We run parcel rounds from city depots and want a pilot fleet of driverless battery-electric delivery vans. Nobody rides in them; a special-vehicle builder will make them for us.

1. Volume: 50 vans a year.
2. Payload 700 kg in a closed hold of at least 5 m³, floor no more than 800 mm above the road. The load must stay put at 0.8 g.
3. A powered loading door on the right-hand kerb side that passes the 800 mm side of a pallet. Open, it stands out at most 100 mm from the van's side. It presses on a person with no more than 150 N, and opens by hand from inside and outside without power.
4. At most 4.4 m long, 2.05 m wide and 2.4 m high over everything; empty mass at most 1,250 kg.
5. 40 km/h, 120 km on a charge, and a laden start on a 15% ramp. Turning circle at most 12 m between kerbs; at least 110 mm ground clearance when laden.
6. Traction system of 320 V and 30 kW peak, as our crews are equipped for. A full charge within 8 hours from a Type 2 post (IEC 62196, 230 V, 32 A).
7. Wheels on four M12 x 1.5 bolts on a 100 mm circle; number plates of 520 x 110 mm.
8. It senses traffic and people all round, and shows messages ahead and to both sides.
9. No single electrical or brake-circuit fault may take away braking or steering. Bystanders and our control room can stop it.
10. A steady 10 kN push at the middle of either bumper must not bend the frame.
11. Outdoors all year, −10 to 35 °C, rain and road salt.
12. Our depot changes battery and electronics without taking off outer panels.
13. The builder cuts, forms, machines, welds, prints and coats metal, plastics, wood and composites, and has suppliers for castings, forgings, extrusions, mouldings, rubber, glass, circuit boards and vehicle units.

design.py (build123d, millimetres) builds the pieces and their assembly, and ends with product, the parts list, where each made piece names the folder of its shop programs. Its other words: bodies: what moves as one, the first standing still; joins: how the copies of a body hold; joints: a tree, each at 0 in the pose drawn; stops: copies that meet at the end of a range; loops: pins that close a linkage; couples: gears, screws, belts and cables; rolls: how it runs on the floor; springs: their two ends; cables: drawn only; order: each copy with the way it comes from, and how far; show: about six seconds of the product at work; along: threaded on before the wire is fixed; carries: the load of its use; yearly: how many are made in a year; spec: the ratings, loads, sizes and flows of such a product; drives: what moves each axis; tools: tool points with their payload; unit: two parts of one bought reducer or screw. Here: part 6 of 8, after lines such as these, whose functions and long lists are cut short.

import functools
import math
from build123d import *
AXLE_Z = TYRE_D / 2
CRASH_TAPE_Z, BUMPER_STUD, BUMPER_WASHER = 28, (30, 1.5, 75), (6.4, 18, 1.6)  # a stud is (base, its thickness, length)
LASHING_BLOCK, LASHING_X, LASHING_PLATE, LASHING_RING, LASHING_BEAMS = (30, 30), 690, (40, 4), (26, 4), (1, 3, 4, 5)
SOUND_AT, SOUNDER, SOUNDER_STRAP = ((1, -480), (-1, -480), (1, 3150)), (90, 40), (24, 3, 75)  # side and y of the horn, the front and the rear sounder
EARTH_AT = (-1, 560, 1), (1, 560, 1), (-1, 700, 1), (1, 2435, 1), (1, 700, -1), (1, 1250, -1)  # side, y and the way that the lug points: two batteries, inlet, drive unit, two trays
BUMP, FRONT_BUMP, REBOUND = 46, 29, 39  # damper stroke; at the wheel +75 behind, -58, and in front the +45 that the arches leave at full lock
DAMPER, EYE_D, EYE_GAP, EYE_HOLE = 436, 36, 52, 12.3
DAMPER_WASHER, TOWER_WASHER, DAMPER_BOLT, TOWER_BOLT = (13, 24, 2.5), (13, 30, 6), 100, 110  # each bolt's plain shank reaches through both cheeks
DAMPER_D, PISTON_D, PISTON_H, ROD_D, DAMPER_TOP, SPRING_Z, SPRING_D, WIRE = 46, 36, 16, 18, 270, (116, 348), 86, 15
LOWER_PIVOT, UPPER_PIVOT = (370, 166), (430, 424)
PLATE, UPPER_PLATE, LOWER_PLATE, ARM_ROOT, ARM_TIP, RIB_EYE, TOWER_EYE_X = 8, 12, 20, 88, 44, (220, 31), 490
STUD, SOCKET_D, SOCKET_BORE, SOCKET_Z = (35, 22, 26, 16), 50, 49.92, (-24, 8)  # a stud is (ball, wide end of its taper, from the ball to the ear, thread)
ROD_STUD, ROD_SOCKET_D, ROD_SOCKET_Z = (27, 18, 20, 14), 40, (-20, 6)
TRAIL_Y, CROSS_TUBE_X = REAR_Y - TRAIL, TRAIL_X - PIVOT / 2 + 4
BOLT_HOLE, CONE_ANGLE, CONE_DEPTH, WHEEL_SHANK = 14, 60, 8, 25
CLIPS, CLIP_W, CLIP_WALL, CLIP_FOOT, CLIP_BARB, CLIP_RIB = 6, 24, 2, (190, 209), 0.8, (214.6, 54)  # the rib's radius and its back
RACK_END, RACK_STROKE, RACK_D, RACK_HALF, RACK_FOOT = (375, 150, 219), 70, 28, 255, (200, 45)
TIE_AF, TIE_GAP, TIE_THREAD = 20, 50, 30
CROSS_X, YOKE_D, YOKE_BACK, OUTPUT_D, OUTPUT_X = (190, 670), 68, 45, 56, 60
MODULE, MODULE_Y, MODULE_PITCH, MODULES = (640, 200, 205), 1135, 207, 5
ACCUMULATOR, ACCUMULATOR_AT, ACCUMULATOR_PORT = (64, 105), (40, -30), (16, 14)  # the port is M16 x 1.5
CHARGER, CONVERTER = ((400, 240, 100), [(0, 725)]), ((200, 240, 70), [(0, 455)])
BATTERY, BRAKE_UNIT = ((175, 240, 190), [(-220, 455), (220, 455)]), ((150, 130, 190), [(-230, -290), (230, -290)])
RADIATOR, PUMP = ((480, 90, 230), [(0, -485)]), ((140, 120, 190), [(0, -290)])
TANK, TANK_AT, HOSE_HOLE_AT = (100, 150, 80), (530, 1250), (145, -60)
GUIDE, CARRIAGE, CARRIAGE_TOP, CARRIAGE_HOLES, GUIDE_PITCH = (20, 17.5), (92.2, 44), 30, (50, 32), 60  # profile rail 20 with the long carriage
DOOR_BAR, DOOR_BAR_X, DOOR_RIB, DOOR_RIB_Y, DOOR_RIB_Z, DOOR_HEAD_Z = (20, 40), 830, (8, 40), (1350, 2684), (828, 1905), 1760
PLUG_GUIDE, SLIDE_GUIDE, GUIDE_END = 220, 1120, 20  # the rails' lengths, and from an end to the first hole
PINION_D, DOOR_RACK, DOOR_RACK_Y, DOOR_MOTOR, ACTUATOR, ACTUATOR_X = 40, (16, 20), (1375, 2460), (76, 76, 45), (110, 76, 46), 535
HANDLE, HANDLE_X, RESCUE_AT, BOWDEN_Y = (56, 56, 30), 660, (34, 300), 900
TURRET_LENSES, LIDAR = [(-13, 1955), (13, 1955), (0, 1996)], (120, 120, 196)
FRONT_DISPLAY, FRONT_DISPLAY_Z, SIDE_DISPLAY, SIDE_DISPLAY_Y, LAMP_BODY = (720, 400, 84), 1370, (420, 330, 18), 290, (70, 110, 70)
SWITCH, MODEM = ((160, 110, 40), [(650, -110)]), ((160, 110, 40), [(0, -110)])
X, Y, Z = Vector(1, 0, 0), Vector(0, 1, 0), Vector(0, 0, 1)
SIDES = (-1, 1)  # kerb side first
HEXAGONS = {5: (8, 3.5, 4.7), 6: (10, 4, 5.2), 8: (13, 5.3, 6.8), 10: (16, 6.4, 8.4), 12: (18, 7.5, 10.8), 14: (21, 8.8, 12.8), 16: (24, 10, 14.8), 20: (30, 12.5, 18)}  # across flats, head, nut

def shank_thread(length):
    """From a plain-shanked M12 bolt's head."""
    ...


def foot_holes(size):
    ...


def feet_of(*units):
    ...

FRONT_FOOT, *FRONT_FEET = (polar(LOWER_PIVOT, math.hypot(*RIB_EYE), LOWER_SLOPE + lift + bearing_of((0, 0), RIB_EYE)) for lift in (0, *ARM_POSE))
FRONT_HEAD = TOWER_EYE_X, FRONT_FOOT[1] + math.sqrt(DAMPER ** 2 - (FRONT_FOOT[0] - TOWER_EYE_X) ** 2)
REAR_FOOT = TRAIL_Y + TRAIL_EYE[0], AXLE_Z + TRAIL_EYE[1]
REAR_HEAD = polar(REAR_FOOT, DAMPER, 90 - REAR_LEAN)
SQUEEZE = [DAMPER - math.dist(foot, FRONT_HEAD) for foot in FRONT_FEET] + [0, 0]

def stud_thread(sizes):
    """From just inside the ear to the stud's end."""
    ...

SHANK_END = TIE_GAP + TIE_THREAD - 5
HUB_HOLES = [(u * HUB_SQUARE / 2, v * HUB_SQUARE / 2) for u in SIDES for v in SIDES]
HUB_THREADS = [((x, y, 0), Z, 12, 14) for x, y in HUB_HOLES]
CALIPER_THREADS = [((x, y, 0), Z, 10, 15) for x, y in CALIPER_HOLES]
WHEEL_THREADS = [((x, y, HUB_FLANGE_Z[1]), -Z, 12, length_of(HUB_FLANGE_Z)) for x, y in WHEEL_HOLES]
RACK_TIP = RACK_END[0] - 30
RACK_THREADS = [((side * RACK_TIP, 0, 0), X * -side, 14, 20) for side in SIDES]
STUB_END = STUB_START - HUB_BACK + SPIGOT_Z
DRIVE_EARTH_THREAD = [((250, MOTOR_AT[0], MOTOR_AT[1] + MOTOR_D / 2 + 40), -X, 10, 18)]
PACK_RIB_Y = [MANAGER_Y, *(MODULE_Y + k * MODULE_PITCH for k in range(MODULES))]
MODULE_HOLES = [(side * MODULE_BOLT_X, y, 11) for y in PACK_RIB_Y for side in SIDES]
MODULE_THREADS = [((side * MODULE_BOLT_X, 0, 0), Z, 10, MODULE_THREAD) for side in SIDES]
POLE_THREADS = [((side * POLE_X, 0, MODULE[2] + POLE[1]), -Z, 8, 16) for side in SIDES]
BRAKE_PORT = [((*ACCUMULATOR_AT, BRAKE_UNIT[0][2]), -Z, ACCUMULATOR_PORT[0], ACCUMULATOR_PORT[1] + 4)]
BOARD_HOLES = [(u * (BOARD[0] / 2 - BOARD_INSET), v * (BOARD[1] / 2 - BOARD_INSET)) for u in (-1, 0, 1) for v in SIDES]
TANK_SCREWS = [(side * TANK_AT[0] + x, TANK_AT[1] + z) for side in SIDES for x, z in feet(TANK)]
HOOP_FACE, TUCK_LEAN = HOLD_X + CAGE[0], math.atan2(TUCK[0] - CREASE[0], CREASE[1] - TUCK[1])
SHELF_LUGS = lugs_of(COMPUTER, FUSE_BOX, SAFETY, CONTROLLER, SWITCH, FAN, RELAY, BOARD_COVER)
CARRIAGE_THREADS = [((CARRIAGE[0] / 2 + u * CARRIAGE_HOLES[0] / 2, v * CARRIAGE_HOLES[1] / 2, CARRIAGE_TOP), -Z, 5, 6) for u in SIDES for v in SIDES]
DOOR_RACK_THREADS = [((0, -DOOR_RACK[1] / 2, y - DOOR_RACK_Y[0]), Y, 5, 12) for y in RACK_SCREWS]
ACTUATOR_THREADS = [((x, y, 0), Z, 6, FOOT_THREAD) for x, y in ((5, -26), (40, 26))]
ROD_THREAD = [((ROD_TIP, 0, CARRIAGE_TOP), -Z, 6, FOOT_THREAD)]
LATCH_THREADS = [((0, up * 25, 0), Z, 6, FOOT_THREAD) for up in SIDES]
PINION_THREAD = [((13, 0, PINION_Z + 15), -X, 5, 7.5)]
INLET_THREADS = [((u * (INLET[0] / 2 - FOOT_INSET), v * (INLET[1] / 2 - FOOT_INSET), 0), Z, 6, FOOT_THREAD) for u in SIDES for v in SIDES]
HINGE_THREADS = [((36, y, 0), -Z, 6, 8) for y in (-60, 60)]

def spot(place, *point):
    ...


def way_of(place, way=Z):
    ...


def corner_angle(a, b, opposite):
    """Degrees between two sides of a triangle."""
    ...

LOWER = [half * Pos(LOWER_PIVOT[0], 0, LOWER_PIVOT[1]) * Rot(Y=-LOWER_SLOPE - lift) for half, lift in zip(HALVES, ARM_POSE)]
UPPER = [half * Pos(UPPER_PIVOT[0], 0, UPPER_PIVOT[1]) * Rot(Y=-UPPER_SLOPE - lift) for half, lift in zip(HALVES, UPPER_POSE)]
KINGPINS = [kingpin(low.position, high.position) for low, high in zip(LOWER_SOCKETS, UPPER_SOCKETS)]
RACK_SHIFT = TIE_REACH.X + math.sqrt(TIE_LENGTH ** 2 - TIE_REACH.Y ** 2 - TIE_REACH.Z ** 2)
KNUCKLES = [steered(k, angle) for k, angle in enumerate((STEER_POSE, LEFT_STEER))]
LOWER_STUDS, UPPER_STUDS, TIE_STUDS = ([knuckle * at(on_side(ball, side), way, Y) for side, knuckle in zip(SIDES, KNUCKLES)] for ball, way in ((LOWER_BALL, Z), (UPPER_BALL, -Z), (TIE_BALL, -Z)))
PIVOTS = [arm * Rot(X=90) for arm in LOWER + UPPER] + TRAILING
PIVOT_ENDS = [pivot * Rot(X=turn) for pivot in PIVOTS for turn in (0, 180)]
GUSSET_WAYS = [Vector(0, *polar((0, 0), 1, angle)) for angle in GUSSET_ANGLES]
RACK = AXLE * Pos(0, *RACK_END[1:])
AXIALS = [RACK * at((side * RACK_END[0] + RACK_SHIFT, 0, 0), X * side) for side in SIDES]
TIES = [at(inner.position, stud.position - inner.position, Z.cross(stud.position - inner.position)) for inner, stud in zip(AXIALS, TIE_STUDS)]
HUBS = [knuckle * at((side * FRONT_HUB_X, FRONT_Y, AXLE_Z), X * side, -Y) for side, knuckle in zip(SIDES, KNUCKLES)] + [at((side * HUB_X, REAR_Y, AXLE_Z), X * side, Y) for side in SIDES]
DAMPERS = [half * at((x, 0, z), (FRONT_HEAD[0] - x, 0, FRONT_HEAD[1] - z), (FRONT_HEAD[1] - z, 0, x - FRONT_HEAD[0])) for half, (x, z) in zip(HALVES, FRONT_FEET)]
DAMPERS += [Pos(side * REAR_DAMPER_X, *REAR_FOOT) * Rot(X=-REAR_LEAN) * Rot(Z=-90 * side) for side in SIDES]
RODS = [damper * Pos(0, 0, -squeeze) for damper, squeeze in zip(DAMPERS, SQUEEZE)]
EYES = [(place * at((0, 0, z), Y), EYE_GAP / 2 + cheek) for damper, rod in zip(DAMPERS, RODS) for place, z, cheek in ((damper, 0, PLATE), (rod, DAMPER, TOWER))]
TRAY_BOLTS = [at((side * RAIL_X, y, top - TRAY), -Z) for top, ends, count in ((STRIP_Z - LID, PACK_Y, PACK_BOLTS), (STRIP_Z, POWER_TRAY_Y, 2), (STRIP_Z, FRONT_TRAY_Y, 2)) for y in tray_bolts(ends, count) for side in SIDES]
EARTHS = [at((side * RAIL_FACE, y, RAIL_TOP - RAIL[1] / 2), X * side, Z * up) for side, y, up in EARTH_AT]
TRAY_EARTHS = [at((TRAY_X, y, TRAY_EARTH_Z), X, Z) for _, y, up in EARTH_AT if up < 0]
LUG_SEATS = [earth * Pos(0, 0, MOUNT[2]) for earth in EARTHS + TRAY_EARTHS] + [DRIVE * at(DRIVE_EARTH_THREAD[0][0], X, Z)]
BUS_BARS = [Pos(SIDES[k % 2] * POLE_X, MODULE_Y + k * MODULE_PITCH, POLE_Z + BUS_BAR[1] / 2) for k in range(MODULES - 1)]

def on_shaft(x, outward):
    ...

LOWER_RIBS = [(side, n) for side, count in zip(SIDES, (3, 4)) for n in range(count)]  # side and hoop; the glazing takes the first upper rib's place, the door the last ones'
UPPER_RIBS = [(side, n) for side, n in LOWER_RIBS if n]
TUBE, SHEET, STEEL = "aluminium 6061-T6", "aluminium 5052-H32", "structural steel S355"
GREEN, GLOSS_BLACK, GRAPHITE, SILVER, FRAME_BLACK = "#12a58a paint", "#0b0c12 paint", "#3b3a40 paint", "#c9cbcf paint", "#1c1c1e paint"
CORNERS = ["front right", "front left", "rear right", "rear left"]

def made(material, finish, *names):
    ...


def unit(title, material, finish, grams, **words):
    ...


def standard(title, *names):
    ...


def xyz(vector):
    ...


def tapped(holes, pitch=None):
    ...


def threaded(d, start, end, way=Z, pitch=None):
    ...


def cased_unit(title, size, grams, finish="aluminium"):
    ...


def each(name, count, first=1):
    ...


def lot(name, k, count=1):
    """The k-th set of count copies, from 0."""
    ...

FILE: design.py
def one(name, k=0):
    return f"{name}-{k + 1}"


def joins(kind, these, those):
    return [[a, b, kind] for a in these for b in those]


def put(names, way, travel):
    return {"put": names, "from": xyz(Vector(way).normalized()), "travel": travel}


def led(names, *moves):
    return {"put": names, "path": [xyz(move) for move in moves]}


def group(name, first, *steps):
    return {"group": name, "steps": [{"put": first}, *steps]}


def joint(name, kind, on, moves, point, axis, span=None, **words):
    return {"name": name, "type": kind, "on": on, "moves": moves, "at": xyz(point), "axis": xyz(axis), **({"range": span} if span else {}), **words}


def swing(pivot, foot, head, bump):
    """Degrees that an arm turns to the ends of its damper's stroke."""
    arm, reach = math.dist(pivot, foot), math.dist(pivot, head)
    return [round(corner_angle(arm, reach, math.dist(foot, head)) - corner_angle(arm, reach, DAMPER + stroke), 2) for stroke in (REBOUND, -bump)]


def shank_bolt(length, grams):
    return unit(f"hexagon bolt ISO 4014 M12 x {length}, class 8.8", "steel", "zinc steel", grams, threads=threaded(12, *shank_thread(length)))


def stud_nut(d, grams):
    return unit(f"lock nut ISO 7040 M{d}, class 10", "steel", "zinc steel", grams, threads=tapped([((0, 0, 0), Z, d, HEXAGONS[d][2] + 0.3 * d)]))


BALL_JOINT, LOWER_BALL_JOINT = (f"press-in suspension ball joint 50 mm, seat {seat} long, taper 22 mm 1:10, M16" for seat in (UPPER_PLATE, LOWER_PLATE))
ROD_END, AXIAL_JOINT = "track rod end M12, taper 18 mm 1:10, M14", "axial steering ball joint M14 / M12"
COIL_OVER, HUB_UNIT, WHEEL = "coil-over damper 436 mm, stroke 85, with hydraulic bump stop, spring 240 N/mm and helper spring, free length 277", "hub bearing unit 4 x 100, double row, with speed sensor", "wheel 18 x 5.5 J with tyre 175/38 R18, 520 kg"
STEERING_RACK = "steer-by-wire rack actuator 12 V 600 W, two windings, ball screw, 7 kN, stroke 140, IP67"
TRANSAXLE, HALF_SHAFT = "drive unit 320 V: motor 15 kW (30 kW peak, 110 N m), inverter, 12:1 reducer, differential, IP67", "Cardan half shaft with sliding spline, 700 N m"
MANAGER_UNIT = "battery manager 320 V with protection, service plug with 150 A fuse, branch fuses 32 A and 10 A, heater output with 5 A fuse, contactors, interlock, vent and sealed sockets"
BRAKE_BY_WIRE = "brake-by-wire pressure unit 12 V 400 W, with an accumulator port behind a normally open valve, for a remote reservoir, IP67"

pieces = {
    **made(TUBE, FRAME_BLACK, "Rail", "Deck beam", "Front beam", "Rear beam", "Side rail", "Outrigger", "Sill hanger", "Sill rail", "Front strip", "Pack strip", "Body mount"),
    **made(SHEET, FRAME_BLACK, "Liner stay"),
    **made(TUBE, "aluminium", "Tray earth block", "Pack rib"),
    **made("PET", "white plastic", "Pack liner"),
    "Earth block": {"folder": "body_mount", "material": TUBE, "finish": FRAME_BLACK},  # its face is masked
    **made(TUBE, FRAME_BLACK, "Front tower", "Rear tower", "Tower doubler", "Arm bracket", "Bracket brace", "Drive tube", "Lashing block"),
    "Sounder block": {"folder": "body_mount", "material": TUBE, "finish": FRAME_BLACK},
    **made(STEEL, FRAME_BLACK, "Subframe plate", "Subframe tube", "Subframe web", "Subframe foot", "Pivot tube", "Lower wishbone", "Wishbone rib", "Upper wishbone"),
    **made(STEEL, FRAME_BLACK, "Front hub plate", "Steering arm right", "Steering arm left", "Upper ear", "Trailing plate", "Arm cover", "Cross tube", "Rear hub plate", "Hub gusset"),
    **made("acetal (POM)", "white plastic", "Pivot bush"),
    **made("stainless steel 303", "stainless steel", "Pivot spindle"),
    **made("steel C45", "zinc steel", "Tie rod", "Pivot collar"),
    **made("ABS", SILVER, "Wheel face"),
    **made("resin", "#141416 paint", "Hub cap"),
    **made("ASA", "black plastic", "Face clip"),
    **made(SHEET, "aluminium", "Pack tray", "Pack end", "Pack lid", "Skid plate", "Power tray", "Front tray", "Tray rib"),
    **made("copper", "copper", "Bus bar"),
    "Pivot shim": unit("shim washer 18 x 40 x 1, stainless, from a set of 0.5 to 1.5", "stainless steel", "stainless steel", 9),
    "Damper shim": unit("shim washer 13 x 30 x 1, stainless, from a set of 0.5 to 1.5", "stainless steel", "stainless steel", 5),
    "Tower washer": unit("thick washer DIN 7349 13 x 30 x 6", "steel", "zinc steel", 27),
    "Damper bolt": shank_bolt(DAMPER_BOLT, 103),
    "Tower bolt": shank_bolt(TOWER_BOLT, 112),
    "Damper nut": stud_nut(12, 18),
    "Lower ball socket": unit(LOWER_BALL_JOINT, "steel", "zinc steel", 340),
    "Lower ball stud": unit(LOWER_BALL_JOINT, "steel", "steel", 300, threads=threaded(STUD[3], *stud_thread(STUD))),
    "Ball socket": unit(BALL_JOINT, "steel", "zinc steel", 340),
    "Ball stud": unit(BALL_JOINT, "steel", "steel", 300, threads=threaded(STUD[3], *stud_thread(STUD))),
    "Stud nut": stud_nut(STUD[3], 36),
    "Rod end nut": stud_nut(ROD_STUD[3], 24),
    "Rod end": unit(ROD_END, "steel", "zinc steel", 230, threads=threaded(12, TIE_GAP - 14, SHANK_END, -X)),
    "Rod end stud": unit(ROD_END, "steel", "steel", 160, threads=threaded(ROD_STUD[3], *stud_thread(ROD_STUD))),
    "Axial socket": unit(AXIAL_JOINT, "steel", "zinc steel", 270, threads=threaded(14, RACK_TIP - RACK_END[0], RACK_TIP - RACK_END[0] - 17)),
    "Axial stud": unit(AXIAL_JOINT, "steel", "steel", 150, threads=threaded(12, TIE_GAP - 14, SHANK_END)),
    "Damper tube": unit(COIL_OVER, "steel", "#2a2a2c paint", 1900),
    "Damper rod": unit(COIL_OVER, "steel", "chrome", 1100),
    **dict.fromkeys(("Coil spring", "Inner coil spring"), unit(COIL_OVER, "spring steel", GREEN, 2600)),
    "Bump spacer": unit(COIL_OVER, "PA6", "black plastic", 20),
    "Hub housing": unit(HUB_UNIT, "steel", "steel", 1500, threads=tapped(HUB_THREADS)),
    "Hub": unit(HUB_UNIT, "steel", "steel", 2100, threads=tapped(WHEEL_THREADS, 1.5)),
    "Brake disc": unit("brake disc 240 x 14, 4 x 100", "cast iron", "#303032 paint", 4300),
    "Caliper": unit("floating brake caliper, 44 mm piston, with pads and 12 V parking actuator", "cast iron", "#303032 paint", 1900, threads=tapped(CALIPER_THREADS)),
    "Rim": unit(WHEEL, "aluminium", "#4a4a4e paint", 9500),
    "Tyre": unit(WHEEL, "rubber", "black rubber", 8000),
    "Tube plug": unit("ribbed plug for tube 70 x 10", "LDPE", "black plastic", 16),
    "Wheel bolt": unit("wheel bolt M12 x 1.5 x 25, 60 degree cone seat", "steel", "zinc steel", 60, threads=threaded(12, -CONE_DEPTH, -CONE_DEPTH - WHEEL_SHANK, pitch=1.5)),
    "Rack housing": unit(STEERING_RACK, "aluminium", "aluminium", 8500),
    "Rack bar": unit(STEERING_RACK, "steel", "steel", 3400, threads=tapped(RACK_THREADS)),
    "Drive unit": unit(TRANSAXLE, "aluminium", "aluminium", 52000, threads=tapped(DRIVE_EARTH_THREAD)),
    "Drive output": unit(TRANSAXLE, "steel", "steel", 1450),
    "Inner yoke": unit(HALF_SHAFT, "steel", "blackened steel", 950),
    "Shaft cross": unit(HALF_SHAFT, "steel", "steel", 220),
    "Shaft tube": unit(HALF_SHAFT, "steel", "blackened steel", 2200),
    "Shaft slider": unit(HALF_SHAFT, "steel", "blackened steel", 1700),
    "Outer yoke": unit(HALF_SHAFT, "steel", "blackened steel", 1300, threads=threaded(20, STUB_END - 2, STUB_END + 27)),
    "Module": unit("lithium iron phosphate module 64 V 94 Ah, 6 kWh, with cell monitor and thermistors", "aluminium", "#2d5fa8 paint", 45000, threads=tapped(POLE_THREADS + MODULE_THREADS)),
    "Pack manager": unit(MANAGER_UNIT, "aluminium", "#e8761c paint", 8600, threads=tapped(MODULE_THREADS)),
    "Service plug": unit(MANAGER_UNIT, "PA6", "#e8761c plastic", 350),
    "Branch fuse": unit(MANAGER_UNIT, "PA6", "black plastic", 25),
    "Module heater": unit("self-adhesive heating plate 320 V 200 W, 600 x 180, with 45 C thermostat and thermal fuse", "aluminium", "aluminium", 350),
    "Charger": cased_unit("on-board charger 6.6 kW, 320 V, IP67", CHARGER[0], 9000),
    "Converter": cased_unit("converter 320 V to 12 V, 2 kW, two isolated fused outputs, IP67", CONVERTER[0], 4000),
    "Battery": cased_unit("sealed lead battery 12 V 50 Ah in an IP67 box, with outlets fused at 80, 60, 40 and 5 A and an inlet fused at 100 A", BATTERY[0], 15000, "black plastic"),
    "Radiator": cased_unit("radiator 480 x 230 with two fans 12 V 60 W, IP67", RADIATOR[0], 5000, FRAME_BLACK),
    "Coolant pump": cased_unit("coolant pump 12 V 40 W with thermostat valve, IP67", PUMP[0], 2500, "black plastic"),
    "Brake unit": unit(BRAKE_BY_WIRE, "aluminium", "aluminium", 5500, threads=tapped(foot_holes(BRAKE_UNIT[0])) + tapped(BRAKE_PORT, 1.5)),
    "Brake accumulator": unit("diaphragm accumulator 0.16 l for brake fluid, charged to 50 bar, M16 x 1.5", "steel", FRAME_BLACK, 700, threads=threaded(ACCUMULATOR_PORT[0], 0, ACCUMULATOR_PORT[1], -Z, 1.5)),
    "Horn": unit("electronic horn 12 V 30 W, 110 dB, IP67", "PA6", "black plastic", 260),
    "Sounder": unit("pedestrian warning sounder 12 V 15 W, with amplifier and CAN, IP67", "PA6", "black plastic", 300),
    "Earth lug": unit("crimp cable lug 25 mm2 for M10", "copper", "tin", 8),
    # screws that have no lock nut are set with thread locker
    **standard("ISO4017 M12x30", "Hub bolt"),
    **standard("ISO4017 M12x35", "Subframe bolt"),
    **standard("ISO2338 10x30", "Subframe dowel"),
    **standard("ISO4017 M12x45", "Drive bolt", "Pivot bolt"),
    **standard("ISO4017 M10x16", "Earth bolt"),
    **standard("ISO4017 M10x20", "Tray bolt", "Sounder bolt"),
    **standard("ISO4017 M10x35", "Module bolt"),
    **standard("ISO4017 M10x30", "Caliper bolt"),
    **standard("ISO7089 M10", "Caliper washer"),
    **standard("ISO7089 M12", "Subframe washer", "Damper washer"),
    **standard("ISO4017 M8x60", "Shaft bolt"),
    **standard("ISO7040 M8", "Shaft nut"),
    **standard("ISO4017 M10x40", "Rack bolt", "Lashing bolt"),
    **standard("ISO4017 M8x16", "Pole bolt"),
    **standard("ISO7040 M12", "Drive nut"),
    **standard("ISO7040 M10", "Rack nut"),
    **standard("ISO4035 M12", "Toe nut"),
    **standard("ISO7040 M20", "Axle nut"),
    "Tray screw": {"bought": "ISO4762 M6x12", "material": "stainless steel", "finish": "stainless steel"},
}

# ---------------------------------------------------------------- ladder frame, MIG-welded
RAILS, BEAMS = each("Rail", 2), each("Deck beam", 6)
bonds = joins("weld", RAILS, [*BEAMS, "Front beam-1", "Rear beam-1", *each("Front tower", 2), *each("Drive tube", 2)])
for k in range(2):
    bonds += joins("weld", [RAILS[k]], [one("Front strip", k), one("Pack strip", k), one("Arm bracket", 2 * k)])
    bonds += joins("weld", [one("Side rail", k)], BEAMS[1:5]) + joins("weld", [one("Outrigger", k)], BEAMS[5:])
    bonds += joins("weld", lot("Sill hanger", k, 2), [one("Side rail", k), one("Sill rail", k)])
    bonds += [[stay, one(name, k), "weld"] for stay, name in zip(lot("Liner stay", k, 2), ("Side rail", "Outrigger"))]
    bonds += [[mount, BEAMS[n], "weld"] for mount, n in zip(lot("Body mount", k, 4), (0, 2, 4, 5))]
    bonds += [[doubler, beam, "weld"] for doubler, beam in zip(lot("Tower doubler", k, 2), BEAMS[4:])]
    bonds += [[block_name, BEAMS[n], "weld"] for block_name, n in zip(lot("Lashing block", k, 4), LASHING_BEAMS)]
    bonds += joins("weld", lot("Rear tower", k, 2), lot("Tower doubler", k, 2)) + joins("weld", lot("Arm bracket", k, 2), [BEAMS[4], one("Bracket brace", k)])
bonds += [[one("Earth block", n), RAILS[side > 0], "weld"] for n, (side, *_) in enumerate(EARTH_AT)]
bonds += [[one("Sounder block", n), RAILS[side > 0], "weld"] for n, (side, _) in enumerate(SOUND_AT)]
SOUND_UNITS = ["Horn-1", *each("Sounder", 2)]
order = [
    {"put": RAILS},
    put(each("Drive tube", 2), -Z, 80),
    put(BEAMS + each("Front tower", 2), Z, 20),
    put(["Front beam-1"], -Y, 200),
    put(["Rear beam-1"], Y, 20),
    put(each("Front strip", 2) + each("Pack strip", 2), -Z, 20),
    put(each("Side rail", 2) + each("Outrigger", 2), -Z, 160),
    put(each("Sill hanger", 4), -Z, 130),
    put(each("Sill rail", 2), -Z, 20),
    put(each("Body mount", 8) + each("Tower doubler", 4) + each("Lashing block", 8), Z, 130),
    put(each("Rear tower", 4), Z, 130),
    put(each("Arm bracket", 4), -Z, 500),
    put(each("Bracket brace", 2), -Z, 300),
    put(each("Liner stay", 4), -Z, 20),
    *(put([one("Sounder block", n)], X * side, 30) for n, (side, _) in enumerate(SOUND_AT)),
    *(put([one(name, n)], X * side, 30) for name in ("Earth block", "Earth lug", "Earth bolt") for n, (side, *_) in enumerate(EARTH_AT)),
    *(put([name], X * side, 30) for n, (side, _) in enumerate(SOUND_AT) for name in (SOUND_UNITS[n], one("Sounder bolt", n))),
]

# ---------------------------------------------------------------- axles; arms, knuckles and subframe are MAG-welded
bodies = {"frame": RAILS, "rack": ["Rack bar-1", *each("Axial socket", 2)]}
joints = [joint("steering", "slide", "frame", "rack", RACK.position, X, [round(end * RACK_STROKE - RACK_SHIFT, 2) for end in SIDES])]
stops = [{"joint": "steering", "at": end, "between": ["Rack bar-1", "Rack housing-1"]} for end in joints[0]["range"]]
loops, springs = [], []
SUBFRAME_PLATES, COILS = each("Subframe plate", 2), ["Inner coil spring-1", *each("Coil spring", 3)]
bonds += joins("weld", SUBFRAME_PLATES, each("Subframe tube", 2) + each("Subframe web", 2) + each("Subframe foot", 2))
bonds += [[one("Subframe foot", k), one(name, k), kind] for k in range(2) for name, kind in (("Subframe web", "weld"), ("Subframe dowel", "press"))]
front_axle = [
    put(each("Subframe tube", 2) + each("Subframe web", 2), Y, 20), put(SUBFRAME_PLATES[1:], Y, 20), put(each("Subframe foot", 2), Z, 60), put(each("Subframe dowel", 2), Z, 30),
    put(["Rack housing-1", "Rack bar-1"], Y, 150), put(each("Rack bolt", 4), Y, 150), put(each("Rack nut", 4), -Y, 20),
]


def bushed(k):
    """A pivot tube's bushes and spindle."""
    way = way_of(PIVOTS[k])
    return put([one("Pivot bush", 2 * k)], -way, 40), put([one("Pivot bush", 2 * k + 1)], way, 40), put([one("Pivot spindle", k)], way, 210)


def pivot_bolts(k, way):
    """The shims are slid in from way."""
    return [put(lot("Pivot shim", k, 2), way, 70), *(put([one(name, n)], way_of(PIVOT_ENDS[n]), travel) for name, travel in (("Pivot collar", 25), ("Pivot bolt", 50)) for n in (2 * k, 2 * k + 1))]


def tie_rod(k):
    way = way_of(TIES[k])
    rod_end = group(f"rod end {k + 1}", [one("Rod end", k), one("Rod end stud", k)], put([one("Toe nut", 2 * k + 1)], -way, 45))
    return group(f"tie rod {k + 1}", [one("Axial socket", k), one("Axial stud", k)], put([one("Toe nut", 2 * k)], way, 45), put([one("Tie rod", k)], way, 45), rod_end, put([f"@rod end {k + 1}"], way, 45))


def hub_steps(k, *shaft):
    """Hub, disc and caliper on to their plate."""
    out = way_of(HUBS[k])
    overhead = [k > 1 and spot(HUBS[k], x, y, 0).Z > AXLE_Z for x, y in HUB_HOLES]
    bolts = [led([bolt], -out * 40, Z * 150) if high else led([bolt], -out * 40, -Z * 16, Y * 160, -Z * 400) if k > 1 else put([bolt], -out, 110) for bolt, high in zip(lot("Hub bolt", k, 4), overhead)]
    washers = [put(lot("Caliper washer", k, 2), -out, 10)] if k < 2 else []
    return [*shaft, put([one("Hub housing", k), one("Hub", k)], out, 120), *bolts, put([one("Brake disc", k)], out, 60), put([one("Caliper", k)], way_of(HUBS[k], X), 80), *washers, put(lot("Caliper bolt", k, 2), -out, 35)]


def damper_step(k, *moves):
    return led([one("Damper tube", k), COILS[k], *bodies[f"{CORNERS[k]} damper rod"]], *moves)


def earthed(n):
    return [put([one(name, n)], way_of(LUG_SEATS[n]), 30) for name in ("Earth lug", "Earth bolt")]


def eye_bolt(n):
    """The shims that fill the fork are slid in first."""
    way, kind, k = way_of(EYES[n][0]), ("Damper", "Tower")[n % 2], n // 2
    shims = [put(lot("Damper shim", n, 2), Z if n % 2 else Y, 70)]
    if kind == "Damper" and k < 2:
        shims = [led([shim], Z * 45, way * end * 30, Z * 40, way * end * 200) for shim, end in zip(lot("Damper shim", n, 2), (1, -1))]
    bolt = put([one(f"{kind} bolt", k)], way, (DAMPER_BOLT, TOWER_BOLT)[n % 2] + 4)
    return *shims, put([one(f"{kind} washer", 2 * k)], way, 10), bolt, put([one(f"{kind} washer", 2 * k + 1)], -way, 35), put([one("Damper nut", n)], -way, 35)


for k in range(6):
    bonds += joins("press", lot("Pivot bush", k, 2), [one("Pivot tube", k)])

for k, corner in enumerate(CORNERS):
    arm, damper, wheel, rod = (f"{corner} {part}" for part in ("arm", "damper", "wheel", "damper rod"))
    foot, head = (eye.position for eye, _ in EYES[2 * k:2 * k + 2])
    bump, buffer = (FRONT_BUMP, one("Bump spacer", k)) if k < 2 else (BUMP, one("Damper rod", k))
    axis, span = (Y * -SIDES[k], swing(LOWER_PIVOT, FRONT_FEET[k], FRONT_HEAD, bump)) if k < 2 else (X, swing((TRAIL_Y, AXLE_Z), REAR_FOOT, REAR_HEAD, bump))
    pivot = k if k < 2 else k + 2
    bodies[arm] = [one("Pivot tube", pivot), *lot("Pivot bush", pivot, 2), one("Damper bolt", k), one("Damper nut", 2 * k), *lot("Damper washer", k, 2), *lot("Damper shim", 2 * k, 2)]
    bodies[rod], bodies[damper] = sorted({one("Damper rod", k), buffer}), [one("Damper tube", k), COILS[k]]
    bodies[wheel] = [*(one(name, k) for name in ("Hub", "Brake disc", "Rim", "Tyre", "Wheel face", "Hub cap")), *lot("Wheel bolt", k, 4), *lot("Face clip", k, CLIPS)]
    carried = [one("Hub housing", k), one("Caliper", k), *lot("Hub bolt", k, 4), *lot("Caliper bolt", k, 2)]
    bonds += joins("glue", [one("Wheel face", k)], lot("Face clip", k, CLIPS)) + joins("snap", [one("Rim", k)], [one("Hub cap", k), *lot("Face clip", k, CLIPS)])
    joints += [
        joint(f"{corner} suspension", "hinge", "frame", arm, PIVOTS[pivot].position, axis, span),
        joint(f"{corner} damper eye", "hinge", "frame", rod, head, axis),
        joint(damper, "slide", rod, damper, foot, way_of(DAMPERS[k]), [round(end - SQUEEZE[k], 2) for end in (-REBOUND, bump)]),
    ]
    loops += [{"between": [damper, arm], "at": xyz(foot), "axis": xyz(axis)}]
    stops += [{"joint": f"{corner} suspension", "at": end, "between": [one("Damper tube", k), other]} for end, other in zip(span, (one("Damper rod", k), buffer))]
    springs += [{"copy": COILS[k], "from": [damper, xyz(spot(DAMPERS[k], 0, 0, SPRING_Z[0]))], "to": [rod, xyz(spot(RODS[k], 0, 0, SPRING_Z[1]))]}]
    if k < 2:
        upper, knuckle, tie, out = f"{corner} upper arm", f"{corner} knuckle", f"{corner} tie rod", X * SIDES[k]
        steering_arm, up = one(f"Steering arm {corner.split()[1]}"), way_of(KNUCKLES[k])
        bodies[arm] += [one("Lower wishbone", k), *lot("Wishbone rib", k, 2), one("Lower ball socket", k)]
        bodies[upper] = [one("Upper wishbone", k), one("Pivot tube", k + 2), *lot("Pivot bush", k + 2, 2), one("Ball socket", k)]
        bodies[knuckle] = [steering_arm, *(one(name, k) for name in ("Front hub plate", "Upper ear", "Rod end stud", "Rod end nut", "Lower ball stud", "Ball stud", "Stud nut")), one("Stud nut", k + 2), *lot("Caliper washer", k, 2), *carried]
        bodies[tie] = [one("Tie rod", k), one("Axial stud", k), one("Rod end", k), *lot("Toe nut", k, 2)]
        bonds += joins("weld", [one("Lower wishbone", k)], [one("Pivot tube", k), *lot("Wishbone rib", k, 2)]) + joins("weld", [one("Upper wishbone", k)], [one("Pivot tube", k + 2)])
        bonds += joins("weld", [one("Front hub plate", k)], [steering_arm, one("Upper ear", k)])
        bonds += [[one("Lower ball socket", k), one("Lower wishbone", k), "press"], [one("Ball socket", k), one("Upper wishbone", k), "press"]]
        joints += [
            joint(upper, "hinge", "frame", upper, PIVOTS[k + 2].position, axis),
            joint(f"{corner} kingpin", "ball", arm, knuckle, LOWER_STUDS[k].position, way_of(KINGPINS[k])),
            joint(tie, "ball", "rack", tie, AXIALS[k].position, way_of(TIES[k])),
            joint(wheel, "hinge", knuckle, wheel, HUBS[k].position, way_of(HUBS[k]) * SIDES[k]),
        ]
        loops += [{"between": [upper, knuckle], "type": "ball", "at": xyz(UPPER_STUDS[k].position), "axis": xyz(way_of(KINGPINS[k]))}, {"between": [tie, knuckle], "type": "ball", "at": xyz(TIE_STUDS[k].position), "axis": xyz(Z)}]
        links = [
            put([steering_arm], -up, 20),
            put([one("Upper ear", k)], up, 20),
            group(arm, [one("Pivot tube", k)], put([one("Lower wishbone", k)], out, 20), put(lot("Wishbone rib", k, 2), Z, 30), *bushed(k), put([one("Lower ball socket", k), one("Lower ball stud", k)], -way_of(LOWER[k]), 100)),
            put([f"@{arm}"], -up, 90),
            put([one("Stud nut", k)], up, 25),
            group(upper, [one("Pivot tube", k + 2)], put([one("Upper wishbone", k)], out, 20), *bushed(k + 2), put([one("Ball socket", k), one("Ball stud", k)], way_of(UPPER[k]), 100)),
            put([f"@{upper}"], up, 90),
            put([one("Stud nut", k + 2)], -up, 25),
            tie_rod(k),
            put([f"@tie rod {k + 1}"], up, 60),
            put([one("Rod end nut", k)], -up, 25),
        ]
        front_axle += [
            group(knuckle, [one("Front hub plate", k)], *links),
            put([f"@{knuckle}"], out, 200),
            *pivot_bolts(k, -Z),
            *pivot_bolts(k + 2, Z),
            *hub_steps(k),
            damper_step(k, way_of(DAMPERS[k]) * 400),
            *eye_bolt(2 * k),
        ]
    else:
        n, out = k - 2, X * SIDES[k - 2]
        shaft = [f"{corner} {part}" for part in ("outer cross", "slider", "shaft", "inner cross", "output")]
        inner, outer = (on_shaft(x, 1)[n].position for x in CROSS_X)
        bodies[arm] += [*lot("Trailing plate", n, 3), *lot("Arm cover", n, 2), *lot("Hub gusset", n, 2), one("Cross tube", n), *lot("Tube plug", n, 2), one("Rear hub plate", n), *carried]
        bonds += joins("press", lot("Tube plug", n, 2), [one("Cross tube", n)])
        bodies[wheel] += [one("Outer yoke", n), one("Axle nut", n)]
        bodies |= dict(zip(shaft, ([one("Shaft cross", k)], [one("Shaft slider", n)], [one("Shaft tube", n)], [one("Shaft cross", n)], [one(name, n) for name in ("Drive output", "Inner yoke", "Shaft bolt", "Shaft nut")])))
        bonds += joins("weld", lot("Trailing plate", n, 3), [one("Pivot tube", pivot), one("Cross tube", n)]) + [[one("Rear hub plate", n), one("Cross tube", n), "weld"]]
        bonds += joins("weld", lot("Arm cover", n, 2), lot("Trailing plate", n, 3)[::2]) + joins("weld", lot("Hub gusset", n, 2), [one("Rear hub plate", n), one("Cross tube", n)])
        joints += [
            joint(wheel, "hinge", arm, wheel, HUBS[k].position, X),
            joint(shaft[0], "hinge", wheel, shaft[0], outer, Y),
            joint(shaft[1], "hinge", shaft[0], shaft[1], outer, Z),
            joint(shaft[2], "slide", shaft[1], shaft[2], outer, -out, [-1, 10]),
            joint(shaft[3], "hinge", shaft[2], shaft[3], inner, Z),
            joint(shaft[4], "hinge", shaft[3], shaft[4], inner, Y),
        ]
        loops += [{"between": [shaft[4], "frame"], "at": xyz(inner + out * (OUTPUT_X + 25 - CROSS_X[0])), "axis": xyz(X)}]
        plugs = [put([plug], out * end, 20) for plug, end in zip(lot("Tube plug", n, 2), SIDES)]
        braces = [put([one("Arm cover", 2 * n + m)], Z * up, 20) for m, up in enumerate(SIDES)] + [put([one("Hub gusset", 2 * n + m)], way, 20) for m, way in enumerate(GUSSET_WAYS)]
        order += [
            group(arm, [one("Pivot tube", pivot), one("Cross tube", n)], put(lot("Trailing plate", n, 3), -out, 220), put([one("Rear hub plate", n)], out, 30), *braces, *bushed(pivot), *plugs),
            put([f"@{arm}"], -Z, 300),
            *pivot_bolts(pivot, -Z),
            damper_step(k, Y * 75, -Z * 520),
            *eye_bolt(2 * k),
            *eye_bolt(2 * k + 1),
        ]
order += [put(["Drive unit-1", *each("Drive output", 2)], -Z, 420), put(each("Drive bolt", 3), Z, 110), put(each("Drive nut", 3), -Z, 25), *earthed(len(LUG_SEATS) - 1)]
for n, side in enumerate(SIDES):
    half_shaft = [one("Inner yoke", n), one("Shaft cross", n), one("Shaft tube", n), one("Shaft slider", n), one("Shaft cross", n + 2), one("Outer yoke", n)]
    order += [*hub_steps(n + 2, put(half_shaft, X * side, 800)), put([one("Axle nut", n)], X * side, 30), put([one("Shaft bolt", n)], Z, 70), put([one("Shaft nut", n)], -Z, 20)]
order += [group("front axle", ["Subframe plate-1"], *front_axle), put(["@front axle"], -Z, 520), *eye_bolt(1), *eye_bolt(3)]
order += [led(lot(name, n, 2), -Z * 40, Y * end * 400) for name in ("Subframe washer", "Subframe bolt") for n, end in enumerate(SIDES)]

# ---------------------------------------------------------------- traction battery and trays
POWER_UNITS, FRONT_UNITS = ["Charger-1", "Converter-1", *each("Battery", 2)], ["Radiator-1", "Coolant pump-1", *each("Brake unit", 2)]
POWER_SCREWS, FRONT_SCREWS = len(feet_of(CHARGER, CONVERTER, BATTERY)), len(feet_of(RADIATOR, PUMP, BRAKE_UNIT))
bonds += joins("weld", ["Pack tray-1"], each("Pack end", 2)) + joins("weld", ["Power tray-1"], lot("Tray rib", 0, 3)) + joins("weld", ["Front tray-1"], lot("Tray rib", 1, 3))
bonds += joins("glue", ["Pack tray-1"], [*each("Module", MODULES), "Pack manager-1"])  # thermal adhesive, which also seals their bolts: the tray cools them
bonds += [[one("Module heater", k), one("Module", k), "glue"] for k in range(MODULES)]
bonds += joins("weld", ["Pack tray-1"], [*each("Pack rib", len(PACK_RIB_Y)), "Tray earth block-2"]) + [["Power tray-1", "Tray earth block-1", "weld"], ["Pack liner-1", "Pack lid-1", "glue"]]
bonds += joins("glue", ["Pack lid-1"], ["Pack tray-1", *each("Pack end", 2), "Pack manager-1"])  # a silicone bead, which is cut to open the pack
order += [
    group(
        "pack", ["Pack tray-1"], put(each("Pack end", 2), Z, 240), put(each("Pack rib", len(PACK_RIB_Y)), -Z, 20), put(["Tray earth block-2"], X, 80),
        *(group(f"module {k + 1}", [one("Module", k)], put([one("Module heater", k)], -Y, 20)) for k in range(MODULES)), put([f"@module {k + 1}" for k in range(MODULES)], Z, 240),
        put(["Pack manager-1", "Service plug-1", *each("Branch fuse", 2)], Z, 240), put(["Skid plate-1"], -Z, 20), put(each("Module bolt", len(MODULE_HOLES)), -Z, 40),
        put(each("Bus bar", len(BUS_BARS)), Z, 30), put(each("Pole bolt", 2 * len(BUS_BARS)), Z, 40),
        group("pack lid", ["Pack lid-1"], put(["Pack liner-1"], -Z, 20)), put(["@pack lid"], Z, 130),
    ),
    group("power tray", ["Power tray-1"], put(lot("Tray rib", 0, 3), Z, 240), put(["Tray earth block-1"], X, 80), put(POWER_UNITS, Z, 240), put(each("Tray screw", POWER_SCREWS), -Z, 20)),
    group("front tray", ["Front tray-1"], put(lot("Tray rib", 1, 3), Z, 240), put(FRONT_UNITS, Z, 240), put(each("Brake accumulator", 2), Z, 30), put(each("Tray screw", FRONT_SCREWS, POWER_SCREWS + 1), -Z, 20)),
    *(put([name], -Z, 350) for name in ("@pack", "@power tray", "@front tray")),
    put(each("Tray bolt", len(TRAY_BOLTS)), -Z, 25),
    *(step for n in range(len(TRAY_EARTHS)) for step in earthed(len(EARTHS) + n)),
]

# ---------------------------------------------------------------- wheels
wheel_steps = []
for k in range(4):
    out = way_of(HUBS[k])
    face = group(f"wheel face {k + 1}", [one("Wheel face", k)], put(lot("Face clip", k, CLIPS), -out, 20))
    wheel_steps += [put([one("Rim", k), one("Tyre", k)], out, 400), put(lot("Wheel bolt", k, 4), out, 120), put([one("Hub cap", k)], out, 150), face, put([f"@wheel face {k + 1}"], out, 150)]

# ---------------------------------------------------------------- body
HANDS = ("right", "left")


def handed(*names):
    return [f"{name} {hand}" for name in names for hand in HANDS]


def of_hand(hand, name):
    return one(f"{name} {hand}")


def firsts(*names):
    return [one(name) for name in names]


PLUG_RAIL, SLIDE_RAIL = (f"profile rail and carriage 20, long, {length} long, 21.2 kN, with end stops" for length in (PLUG_GUIDE, SLIDE_GUIDE))
PLUG_DRIVE, SLIDE_DRIVE, DOOR_GEAR = "linear actuator 12 V 40 W, 500 N, 30 mm/s, stroke 60, self-locking, with cable release", "worm gear motor 12 V 40 W, 50:1, 95 rpm, 2 N m, with Hall counter and cable-release clutch", "rack and pinion set, module 2, 20 teeth"
FLAP_TORQUE_HINGE, EMERGENCY_STOP = "torque hinge 200 long, 5 N m, with 90 degree stop", "emergency stop button 22 mm, 40 mm head, 2 NC, IP67"
FOAM_TAPE, SEALANT = "acrylic foam bonding tape 20 x 3, from the roll", "polyurethane seam sealant, from the cartridge"
pieces |= {
    **made(TUBE, "aluminium", "Bottom rail", "Hoop", "Latch hoop", "Roof stringer", *handed("Waist rail", "Foot rail"), "Lower flank rib", "Upper flank rib", "Tail bar", "Tail post", "Tail head", "Tail rib", "Door post", "Door plate"),
    **made(TUBE, "aluminium", "Door bar lower", "Door bar upper", "Door head", "Door sill", "Door stub", "Door rib", "Cant rail", "Door header", "Carrier post"),
    "Door foot": {"folder": "door_head", "material": TUBE, "finish": "aluminium"},
    "Door top": {"folder": "door_head", "material": TUBE, "finish": "aluminium"},
    "Bulkhead post": {"folder": "door_post", "material": TUBE, "finish": "aluminium"},
    **made(TUBE, "aluminium", "Bulkhead foot", "Air pipe", "Latch bracket"),
    "Inlet hanger": {"folder": "sill_hanger", "material": TUBE, "finish": FRAME_BLACK},
    **made(STEEL, FRAME_BLACK, "Door carrier"),
    **made(SHEET, "aluminium", "Bulkhead", "Hatch", "Lower shelf", "Upper shelf", "Mask carrier", "Lidar stand", "Lidar plate", "Shelf web", "Display strap", "Threshold", "Service lid"),
    **made(SHEET, FRAME_BLACK, "Inlet bracket"),
    **made("plywood", "#55565a paint", "Floor front", "Floor middle", "Floor door", "Floor rear", "Front lining", "Tail lining", *handed("Rear lining")),
    **made("ABS", "black plastic", *handed("Arch liner")),
    **made(SHEET, GREEN, "Door skin", *handed("Front panel"), "Rear panel left"),
    **made(SHEET, SILVER, "Roof"),
    **made(SHEET, GRAPHITE, "Pillar head", *handed("Pillar foot")),
    **made("ABS", GREEN, *handed("Brow", "Tail corner"), "Tail middle", "Chin"),
    **made("ABS", GRAPHITE, "Bumper middle", "Valance", "Rear bumper", "Charge flap", *handed("Bumper corner", "Sill front", "Sill middle", "Sill rear", "Rear corner")),
    **made("ABS", GLOSS_BLACK, *handed("Roof cap"), "Scoop", "Scoop back", "Bumper strip"),
    **made("ABS", FRAME_BLACK, "Plate carrier", "Rear plate carrier"),
    **made("PC", "#0b0c12 plastic", "Mask centre", "Pillar glass", "Turret", "Turret pane", *handed("Mask corner", "Glazing")),
    **made("resin", GLOSS_BLACK, *handed("Roof pod", "Side pod", "Lower bezel", "Upper bezel"), "Light cap", "Strip head"),
    **made("resin", "grey plastic", "Board cover"),
    **made("resin", GREEN, *handed("Corner pod"), "Flap tab"),
    **made("resin", GRAPHITE, "Rear pod"),
    **made("resin", "#e6c200 paint", "Stop cup"),
    # the bay in the nose is vented, not sealed: its units are sealed themselves, and the boards are varnished and covered
    **made("FR4", "green plastic", "Body board"),
    "Computer": unit("driving computer 12 V 200 W, fanless, IP67", "aluminium", FRAME_BLACK, 6500),
    "Fuse box": unit("fuse and relay box 12 V, two branches of 80 A, with latching main relays, IP67", "aluminium", "black plastic", 1400),
    "Safety controller": unit("two-channel safety controller 12 V 10 W, with remote stop receiver, IP67", "aluminium", "#e6c200 paint", 1400),
    "Vehicle controller": unit("vehicle controller 12 V 10 W, with inertial unit and three motor bridges of 10 A on a supply of their own, IP67", "aluminium", "aluminium", 1400),
    "Door relay": unit("safety relay 12 V 30 A, force-guided contacts, IP67", "PA6", "#e6c200 plastic", 220),
    "Main switch": unit("rotary rescue switch 12 V, 3 NC, lockable, IP67", "PA6", "red plastic", 130, threads=tapped(foot_holes(HANDLE))),
    "Outside release": unit("key-locked release handle for one Bowden cable", "zinc", "zinc steel", 260, threads=tapped(foot_holes(HANDLE))),
    "Inside handle": unit("emergency release handle, one Bowden cable in and five out", "PA6", "red plastic", 160, threads=tapped(foot_holes(HANDLE))),
    "Header tank": unit("coolant header tank 1 l, with pressure cap and level switch, filled", "PP", "white plastic", 1000, threads=tapped(foot_holes(TANK))),
    "Brake reservoir": unit("brake fluid reservoir, two chambers, with level switch, filled", "PP", "white plastic", 800, threads=tapped(foot_holes(TANK))),
    "Ethernet switch": unit("automotive Ethernet switch and camera hub 12 V 15 W, IP67", "aluminium", "aluminium", 700),
    "Bay fan": unit("filter fan 120 x 120, 12 V 12 W, 240 m3/h, with guard, IP55", "PA6", "black plastic", 260),
    "Modem": cased_unit("cellular modem 12 V 8 W with two satellite antennas, IP67", MODEM[0], 600, "black plastic"),
    "Headlamp": unit("LED headlamp 12 V 20 W, 100 x 144, with turn signal, 3-pole lead and aiming screws, IP67", "aluminium", "#fffdf6 plastic", 900, threads=tapped(foot_holes(LAMP_BODY))),
    "Centre light": unit("LED light bar 12 V 2 W, 20 wide, IP67", "PC", "#fffdf6 plastic", 9),
    "Tail lamp": unit("LED tail, brake and turn lamp 12 V 8 W, 4-pole lead, IP67", "PC", "red plastic", 450),
    "Reversing lamp": unit("LED reversing lamp 12 V 4 W, 110 x 50, IP67", "PC", "#fffdf6 plastic", 90),
    "Fog lamp": unit("LED rear fog lamp 12 V 4 W, 110 x 50, IP67", "PC", "red plastic", 90),
    "Plate lamp": unit("LED number plate lamp 12 V 2 W, IP67", "PC", "black plastic", 45),
    "Reflector": unit("red reflector 90 x 40, class IA, self-adhesive", "acrylic", "red plastic", 24),
    "Lashing eye": unit("folding lashing eye 800 daN, for one M10 bolt", "steel", "zinc steel", 150),
    "Cage washer": unit("thick washer DIN 7349 10.5 x 25 x 4", "steel", "zinc steel", 13),
    "Bumper stud": unit("bonding stud M6 x 75 on a perforated 30 mm base, stainless", "stainless steel", "stainless steel", 22, threads=threaded(6, BUMPER_STUD[2] - 20, BUMPER_STUD[2])),
    "Bumper washer": unit("large washer ISO 7093 M6, 6.4 x 18 x 1.6", "steel", "zinc steel", 3),
    "Shelf foam": unit("closed-cell foam strip 90 x 20, self-adhesive, from the roll", "foam", "black rubber", 40),
    "Front display": cased_unit("daylight display 32 inch, 12 V 90 W, IP65", FRONT_DISPLAY, 9500, "black plastic"),
    "Side display": unit("touch display 21 inch, 12 V 25 W, IP65", "glass", "black plastic", 2600),
    "Roof lidar": unit("spinning lidar 12 V 20 W on its pedestal, IP67", "aluminium", FRAME_BLACK, 1900, threads=tapped(foot_holes(LIDAR))),
    "Corner lidar": unit("solid-state lidar 12 V 5 W, IP67", "aluminium", GLOSS_BLACK, 80),
    "Camera": unit("flanged fisheye camera 12 V 1.5 W, 20 mm, IP69K", "aluminium", "#25262b paint", 18),
    "Parking sensor": unit("ultrasonic sensor 12 V 0.5 W, 24 mm, IP69K", "PA6", "#5a5a60 paint", 14),
    "Radar": unit("radar 77 GHz, 12 V 5 W, IP69K", "PA6", "black plastic", 300),
    "Stop button": unit(EMERGENCY_STOP, "PA6", "red plastic", 56, threads=threaded(22, -0.5, -13, pitch=1.5)),
    "Stop nut": unit(EMERGENCY_STOP, "PA6", "grey plastic", 2, threads=tapped([((0, 0, 0), Z, 22, 6)], 1.5)),
    "Charging inlet": unit("charging inlet Type 2 to IEC 62196, 230 V 32 A, IP55", "PA6", "black plastic", 500, threads=tapped(INLET_THREADS)),
    "Hinge leaf": unit(FLAP_TORQUE_HINGE, "zinc", FRAME_BLACK, 380, threads=tapped(HINGE_THREADS)),
    "Hinge flap": unit(FLAP_TORQUE_HINGE, "zinc", FRAME_BLACK, 190),
    "Plug guide": unit(PLUG_RAIL, "steel", "steel", 480),
    "Plug carriage": unit(PLUG_RAIL, "steel", "steel", 390, threads=tapped(CARRIAGE_THREADS)),
    "Slide guide": unit(SLIDE_RAIL, "steel", "steel", 2480),
    "Slide carriage": unit(SLIDE_RAIL, "steel", "steel", 390, threads=tapped(CARRIAGE_THREADS)),
    "Plug actuator": unit(PLUG_DRIVE, "aluminium", "aluminium", 900, threads=tapped(ACTUATOR_THREADS)),
    "Actuator rod": unit(PLUG_DRIVE, "steel", "stainless steel", 220, threads=tapped(ROD_THREAD)),
    "Door motor": unit(SLIDE_DRIVE, "aluminium", "aluminium", 1100, threads=tapped(foot_holes(DOOR_MOTOR))),
    "Door motor shaft": unit(SLIDE_DRIVE, "steel", "steel", 80),
    "Door pinion": unit(DOOR_GEAR, "steel", "blackened steel", 170, threads=tapped(PINION_THREAD)),
    "Door rack": unit(DOOR_GEAR, "steel", "blackened steel", 2700, threads=tapped(DOOR_RACK_THREADS)),
    "Door latch": unit("cinching door latch 12 V 20 W, with switch and manual release", "steel", "zinc steel", 380, threads=tapped(LATCH_THREADS)),
    "Corner latch": unit("cinching door latch 12 V 20 W, short, with switch and manual release", "steel", "zinc steel", 340, threads=tapped(LATCH_THREADS)),
    "Striker": unit("door striker pin 14 mm, M8", "steel", "zinc steel", 65, threads=threaded(8, 0, -DOOR_RIB[0] - 12)),
    # the seals are drawn solid, without their bulb or lip
    "Front seal": unit("EPDM lip seal 20 x 10, from the roll", "rubber EPDM", "black rubber", 200),
    "Rear seal": unit("EPDM bulb seal 14 x 10 with pinch sensor strip 12 V", "rubber EPDM", "black rubber", 150),
    "Head seal": unit("EPDM bulb seal 18 x 10, from the roll", "rubber EPDM", "black rubber", 200),
    "Sill seal": unit("EPDM bulb seal 14 x 13, from the roll", "rubber EPDM", "black rubber", 190),
    **dict.fromkeys(handed("Mask seal"), unit("EPDM sealing strip 30 x 3, self-adhesive, from the roll", "rubber EPDM", "black rubber", 50)),
    **dict.fromkeys(["Lower mask trim", "Upper mask trim", *handed("Glazing trim")], unit("EPDM trim strip 14 x 2, self-adhesive, from the roll", "rubber EPDM", "black rubber", 70)),
    "Upper sill tape": unit(FOAM_TAPE, "foam", "grey plastic", 70),  # at the charging flap it keeps its liner, and is the flap's stop
    "Lower sill tape": unit(FOAM_TAPE, "foam", "grey plastic", 50),
    **{name: unit(FOAM_TAPE, "foam", "grey plastic", grams) for name, grams in (("Corner tape", 5), ("Front tape", 65), ("Rear tape", 55), ("Tail tape", 40), ("Post tape", 40))},
    "Flank seam": unit(SEALANT, "rubber", GREEN, 12),
    "Roof seam": unit(SEALANT, "rubber", "black rubber", 45),
    "Tail seam": unit(SEALANT, "rubber", GREEN, 90),
    "Tail bead": unit(SEALANT, "rubber", "black rubber", 55),
    "Loom grommet": unit("rubber grommet for a 70 mm hole, 70 x 64, 3 mm panel", "rubber", "black rubber", 10, flexible=True),
    "Shelf grommet": unit("rubber grommet for a 40 mm hole, 40 x 34, 3 mm panel", "rubber", "black rubber", 6, flexible=True),
    **standard("ISO4762 M10x25", "Cage bolt"),
    **standard("ISO4762 M6x16", "Corner latch screw"),
    **standard("ISO7040 M6", "Bumper nut"),
    **standard("ISO4762 M6x10", "Inlet screw", "Rescue screw"),
    **standard("ISO4762 M6x12", "Shelf screw", "Modem screw", "Lamp screw", "Display screw", "Strap screw", "Lidar screw", "Latch screw", "Tank screw"),
    **standard("ISO4762 M6x20", "Carrier screw", "Actuator screw", "Handle screw"),
    **standard("ISO4762 M5x16", "Carriage screw"),
    **standard("ISO7089 M5", "Carriage washer"),
    **standard("ISO4026 M5x8", "Pinion screw"),
    **standard("CLINCH M6", "Clinch nut"),
    **standard("ISO4762 M5x20", "Guide screw"),
    **standard("ISO4762 M5x50", "Door rack screw"),
    **standard("ISO7040 M8", "Striker nut"),
    **standard("ISO7045 M3x6", "Board screw"),
    **standard("STANDOFF M3x8", "Standoff"),
    **standard("TAPPING 4.8x13", "Hatch screw", "Liner screw"),
    **standard("TAPPING 4.8x16", "Lining screw", "Service screw"),
}

# the cage is MIG-welded and fitted out beside the line
# what is in the nose above the lower shelf is unscrewed through the hatch; the headlamps then come out forward through the mask, their bezels cut off
HOOPS, CANTS, SHELVES = [*each("Hoop", 3), "Latch hoop-1"], firsts("Cant rail", "Roof stringer"), firsts("Lower shelf", "Upper shelf")
WAISTS, LININGS, ROOF_BARS = firsts(*handed("Waist rail")), firsts(*handed("Rear lining")), [*each("Roof stringer", 4), "Cant rail-1", "Door header-1"]
SHELF_NUTS, STRAP_NUTS, STAND_NUTS = each("Clinch nut", len(SHELF_LUGS)), each("Clinch nut", 4, len(SHELF_LUGS) + 1), each("Clinch nut", 2, len(SHELF_LUGS) + 5)
GROMMETS, STANDOFFS = [*each("Loom grommet", 2), *each("Shelf grommet", 6)], each("Standoff", 2 * len(BOARD_HOLES))
FOOT_RAILS = firsts(*handed("Foot rail"))
FLANK_RIBS = [(one(name, k), side, HOOPS[n]) for name, spots in (("Lower flank rib", LOWER_RIBS), ("Upper flank rib", UPPER_RIBS)) for k, (side, n) in enumerate(spots)]
for rib, side, carrier in FLANK_RIBS:
    skin = "Rear panel left-1" if carrier == HOOPS[3] else of_hand(HANDS[side > 0], "Front panel")
    bonds += joins("weld", [rib], [carrier, WAISTS[side > 0], *[FOOT_RAILS[side > 0]] * rib.startswith("Lower")]) + [[skin, rib, "glue"]]
bonds += joins("weld", HOOPS, [*each("Bottom rail", 2), *each("Roof stringer", 4), WAISTS[1]]) + joins("weld", HOOPS[:3], [WAISTS[0], CANTS[0]]) + joins("weld", HOOPS[2:], ["Door header-1"])
bonds += joins("weld", ["Tail bar-1"], each("Bottom rail", 2)) + joins("weld", each("Tail post", 2), firsts("Tail bar", "Tail head")) + joins("weld", HOOPS[3:], each("Tail rib", 2))
bonds += joins("weld", ["Hoop-3"], firsts("Door post", "Door plate")) + joins("weld", SHELVES, firsts("Bulkhead", "Mask carrier"))
bonds += joins("weld", each("Shelf web", 2), firsts("Lower shelf", "Bulkhead")) + joins("weld", each("Carrier post", 2), [*SHELVES, "Mask carrier-1"])
bonds += [["Door plate-1", "Door post-1", "weld"], ["Bulkhead-1", "Hoop-1", "weld"], ["Lidar stand-1", "Upper shelf-1", "weld"], ["Threshold-1", "Bottom rail-1", "weld"]]
bonds += joins("weld", ["Bulkhead foot-1"], ["Bulkhead-1", *each("Bottom rail", 2)]) + joins("weld", each("Bulkhead post", 2), firsts("Bulkhead", "Hoop"))
bonds += joins("weld", each("Air pipe", 2), SHELVES) + joins("glue", each("Shelf foam", 2), SHELVES[:1]) + [[one("Latch bracket", k), HOOPS[2 + k], "weld"] for k in range(2)]
bonds += joins("weld", ["Side rail-1"], ["Inlet bracket-1", *each("Inlet hanger", 2)]) + joins("weld", ["Inlet bracket-1"], each("Inlet hanger", 2))
bonds += joins("glue", LININGS[:1], [HOOPS[3], "Bottom rail-1"]) + joins("glue", LININGS[1:], [*HOOPS[2:], "Bottom rail-2"]) + joins("glue", ["Tail lining-1"], [*each("Tail post", 2), "Tail bar-1", "Tail head-1"])
bonds += joins("press", STANDOFFS + SHELF_NUTS, SHELVES[:1]) + joins("press", STRAP_NUTS, ["Mask carrier-1"]) + joins("press", STAND_NUTS, ["Lidar stand-1"])  # self-clinching
bonds += joins("snap", GROMMETS[:6], SHELVES[:1]) + joins("snap", GROMMETS[6:], SHELVES[1:]) + [[one("Shelf grommet", 6 + k), one("Board cover", k), "snap"] for k in range(2)]
FLOOR_BEAMS = {"Floor front": BEAMS[:2], "Floor middle": BEAMS[1:4], "Floor door": BEAMS[3:5], "Floor rear": BEAMS[4:]}
FLOORS = [board for name in FLOOR_BEAMS for board in each(name, 2)]
for name, beams in FLOOR_BEAMS.items():
    bonds += joins("glue", each(name, 2), beams)
for k, liner in enumerate(handed("Arch liner")):
    bonds += [[one(liner), one("Floor front", k), "glue"], [one(liner, 1), one("Floor rear", k), "glue"]]
bonds += [["Floor middle-1", "Door post-1", "glue"], *([one("Floor front", k), name, "glue"] for k in range(2) for name in (one("Shelf web", k), one("Bulkhead post", k), "Bulkhead-1"))]
order[8:8] = [put(["Inlet bracket-1"], -Z, 400), put(each("Inlet hanger", 2), -X, 130)]


def rail_screws(part, first, holes, way, travel):
    """Both rails of a pair; the carriages are pushed aside for the screws that they cover."""
    screws = each("Guide screw", 2 * len(holes), first)
    covered = [screw for screw, x in zip(screws, 2 * holes) if 0 < x < CARRIAGE[0]]
    return put([screw for screw in screws if screw not in covered], way, 140), put(covered, way, 140) | {"aside": dict.fromkeys(each(f"{part} carriage", 2), xyz(travel))}


cage = [
    put(HOOPS, Z, 30),
    put(["Tail bar-1"], Y, 60),
    put(each("Tail post", 2), Y, 60),
    put(["Tail head-1"], Z, 30),
    put(ROOF_BARS[:-1], Z, 160),
    put(ROOF_BARS[-1:], Z, 160),
    *(put([rail], X * side, 30) for rail, side in zip(WAISTS, SIDES)),
    *(put([rib for rib, on, _ in FLANK_RIBS if on == side], X * side, 80) for side in SIDES),
    *(put([rail], (side * math.cos(TUCK_LEAN), 0, math.sin(TUCK_LEAN)), 30) for rail, side in zip(FOOT_RAILS, SIDES)),
    put(each("Tail rib", 2), Y, 600),
    put(["Threshold-1"], -X, 100),
    put(["Door post-1"], -Z, 1400),
    led(["Door plate-1"], Y * 100, -X * 400),
    put(each("Latch bracket", 2), X, 60),
    put(["Bulkhead-1"], -Y, 420),
    put(each("Bulkhead post", 2), Y, 60),
    put(["Bulkhead foot-1"], -Y, 420),
    group("lower shelf", SHELVES[:1], put(STANDOFFS + SHELF_NUTS, -Z, 20), put(each("Shelf web", 2), -Z, 30)),
    put(["@lower shelf", SHELVES[1]], -Y, 400),
    put(each("Air pipe", 2), Z, 1100),
    put(each("Carrier post", 2), -Y, 160),
    group("mask carrier", ["Mask carrier-1"], put(STRAP_NUTS, -Y, 20)),
    put(["@mask carrier"], -Y, 160),
    group("lidar stand", ["Lidar stand-1"], put(STAND_NUTS, Z, 20)),
    put(["@lidar stand"], Z, 200),
    put(GROMMETS + each("Shelf foam", 2), Z, 20),
    group("lidar", ["Lidar plate-1"], put(["Roof lidar-1"], Z, 30), put(each("Lidar screw", 2), -Z, 20)),
    led(["@lidar"], -Z * 460, Y * 700),
    put(each("Lidar screw", 2, 3), -Z, 30),
    led(["Modem-1"], Z * 30, -Y * 220, -Z * 300, Y * 600),
    put(each("Modem screw", 2), -Z, 20),
    put(each("Headlamp", 4), -Y, 150),
    *(led(lot("Lamp screw", k, 4), Y * 80, X * side * -300, Y * 600) for k, side in enumerate(SIDES)),
    group("display", ["Front display-1"], put(each("Display strap", 2), Y, 20), put(each("Display screw", 4), Y, 20)),
    put(["@display"], Y, 700),
    put(each("Strap screw", 4), Y, 30),
    led(firsts("Computer", "Fuse box", "Bay fan", "Door relay"), Z * 150, Y * 700),
    led(["Ethernet switch-1"], Z * 150, -X * 350, Y * 700),
    *(led([one(name), one("Body board", k)], Z * 150, X * side * -200, Y * 700) for k, (name, side) in enumerate(zip(("Safety controller", "Vehicle controller"), SIDES))),
    put(each("Board screw", 2 * len(BOARD_HOLES)), Z, 100),
    *(group(f"board cover {k + 1}", [one("Board cover", k)], put([one("Shelf grommet", 6 + k)], X * -side, 20)) for k, side in enumerate(SIDES)),
    *(led([f"@board cover {k + 1}"], Z * 150, X * side * -200, Y * 700) for k, side in enumerate(SIDES)),
    *(led([one("Shelf screw", n) for n, (x, _) in enumerate(SHELF_LUGS) if (x > 370) - (x < -370) == side], Z * 130, X * side * -350 + Z * 10, Y * 700) for side in (-1, 0, 1)),
    *(led([tank], -Y * 10, X * side * -200, Y * 700) for tank, side in zip(firsts("Brake reservoir", "Header tank"), SIDES)),
    put(each("Tank screw", len(TANK_SCREWS)), Y, 20),
    led(["Tail lining-1"], -Y * 60, -Z * 1100),
    *(led([lining], X * -side * 60 - Y * 20, -Z * 1100) for lining, side in zip(LININGS, SIDES)),
    *(led([one("Front lining", k)], X * -side * 60, -Z * 1100) for k, side in enumerate(SIDES)),
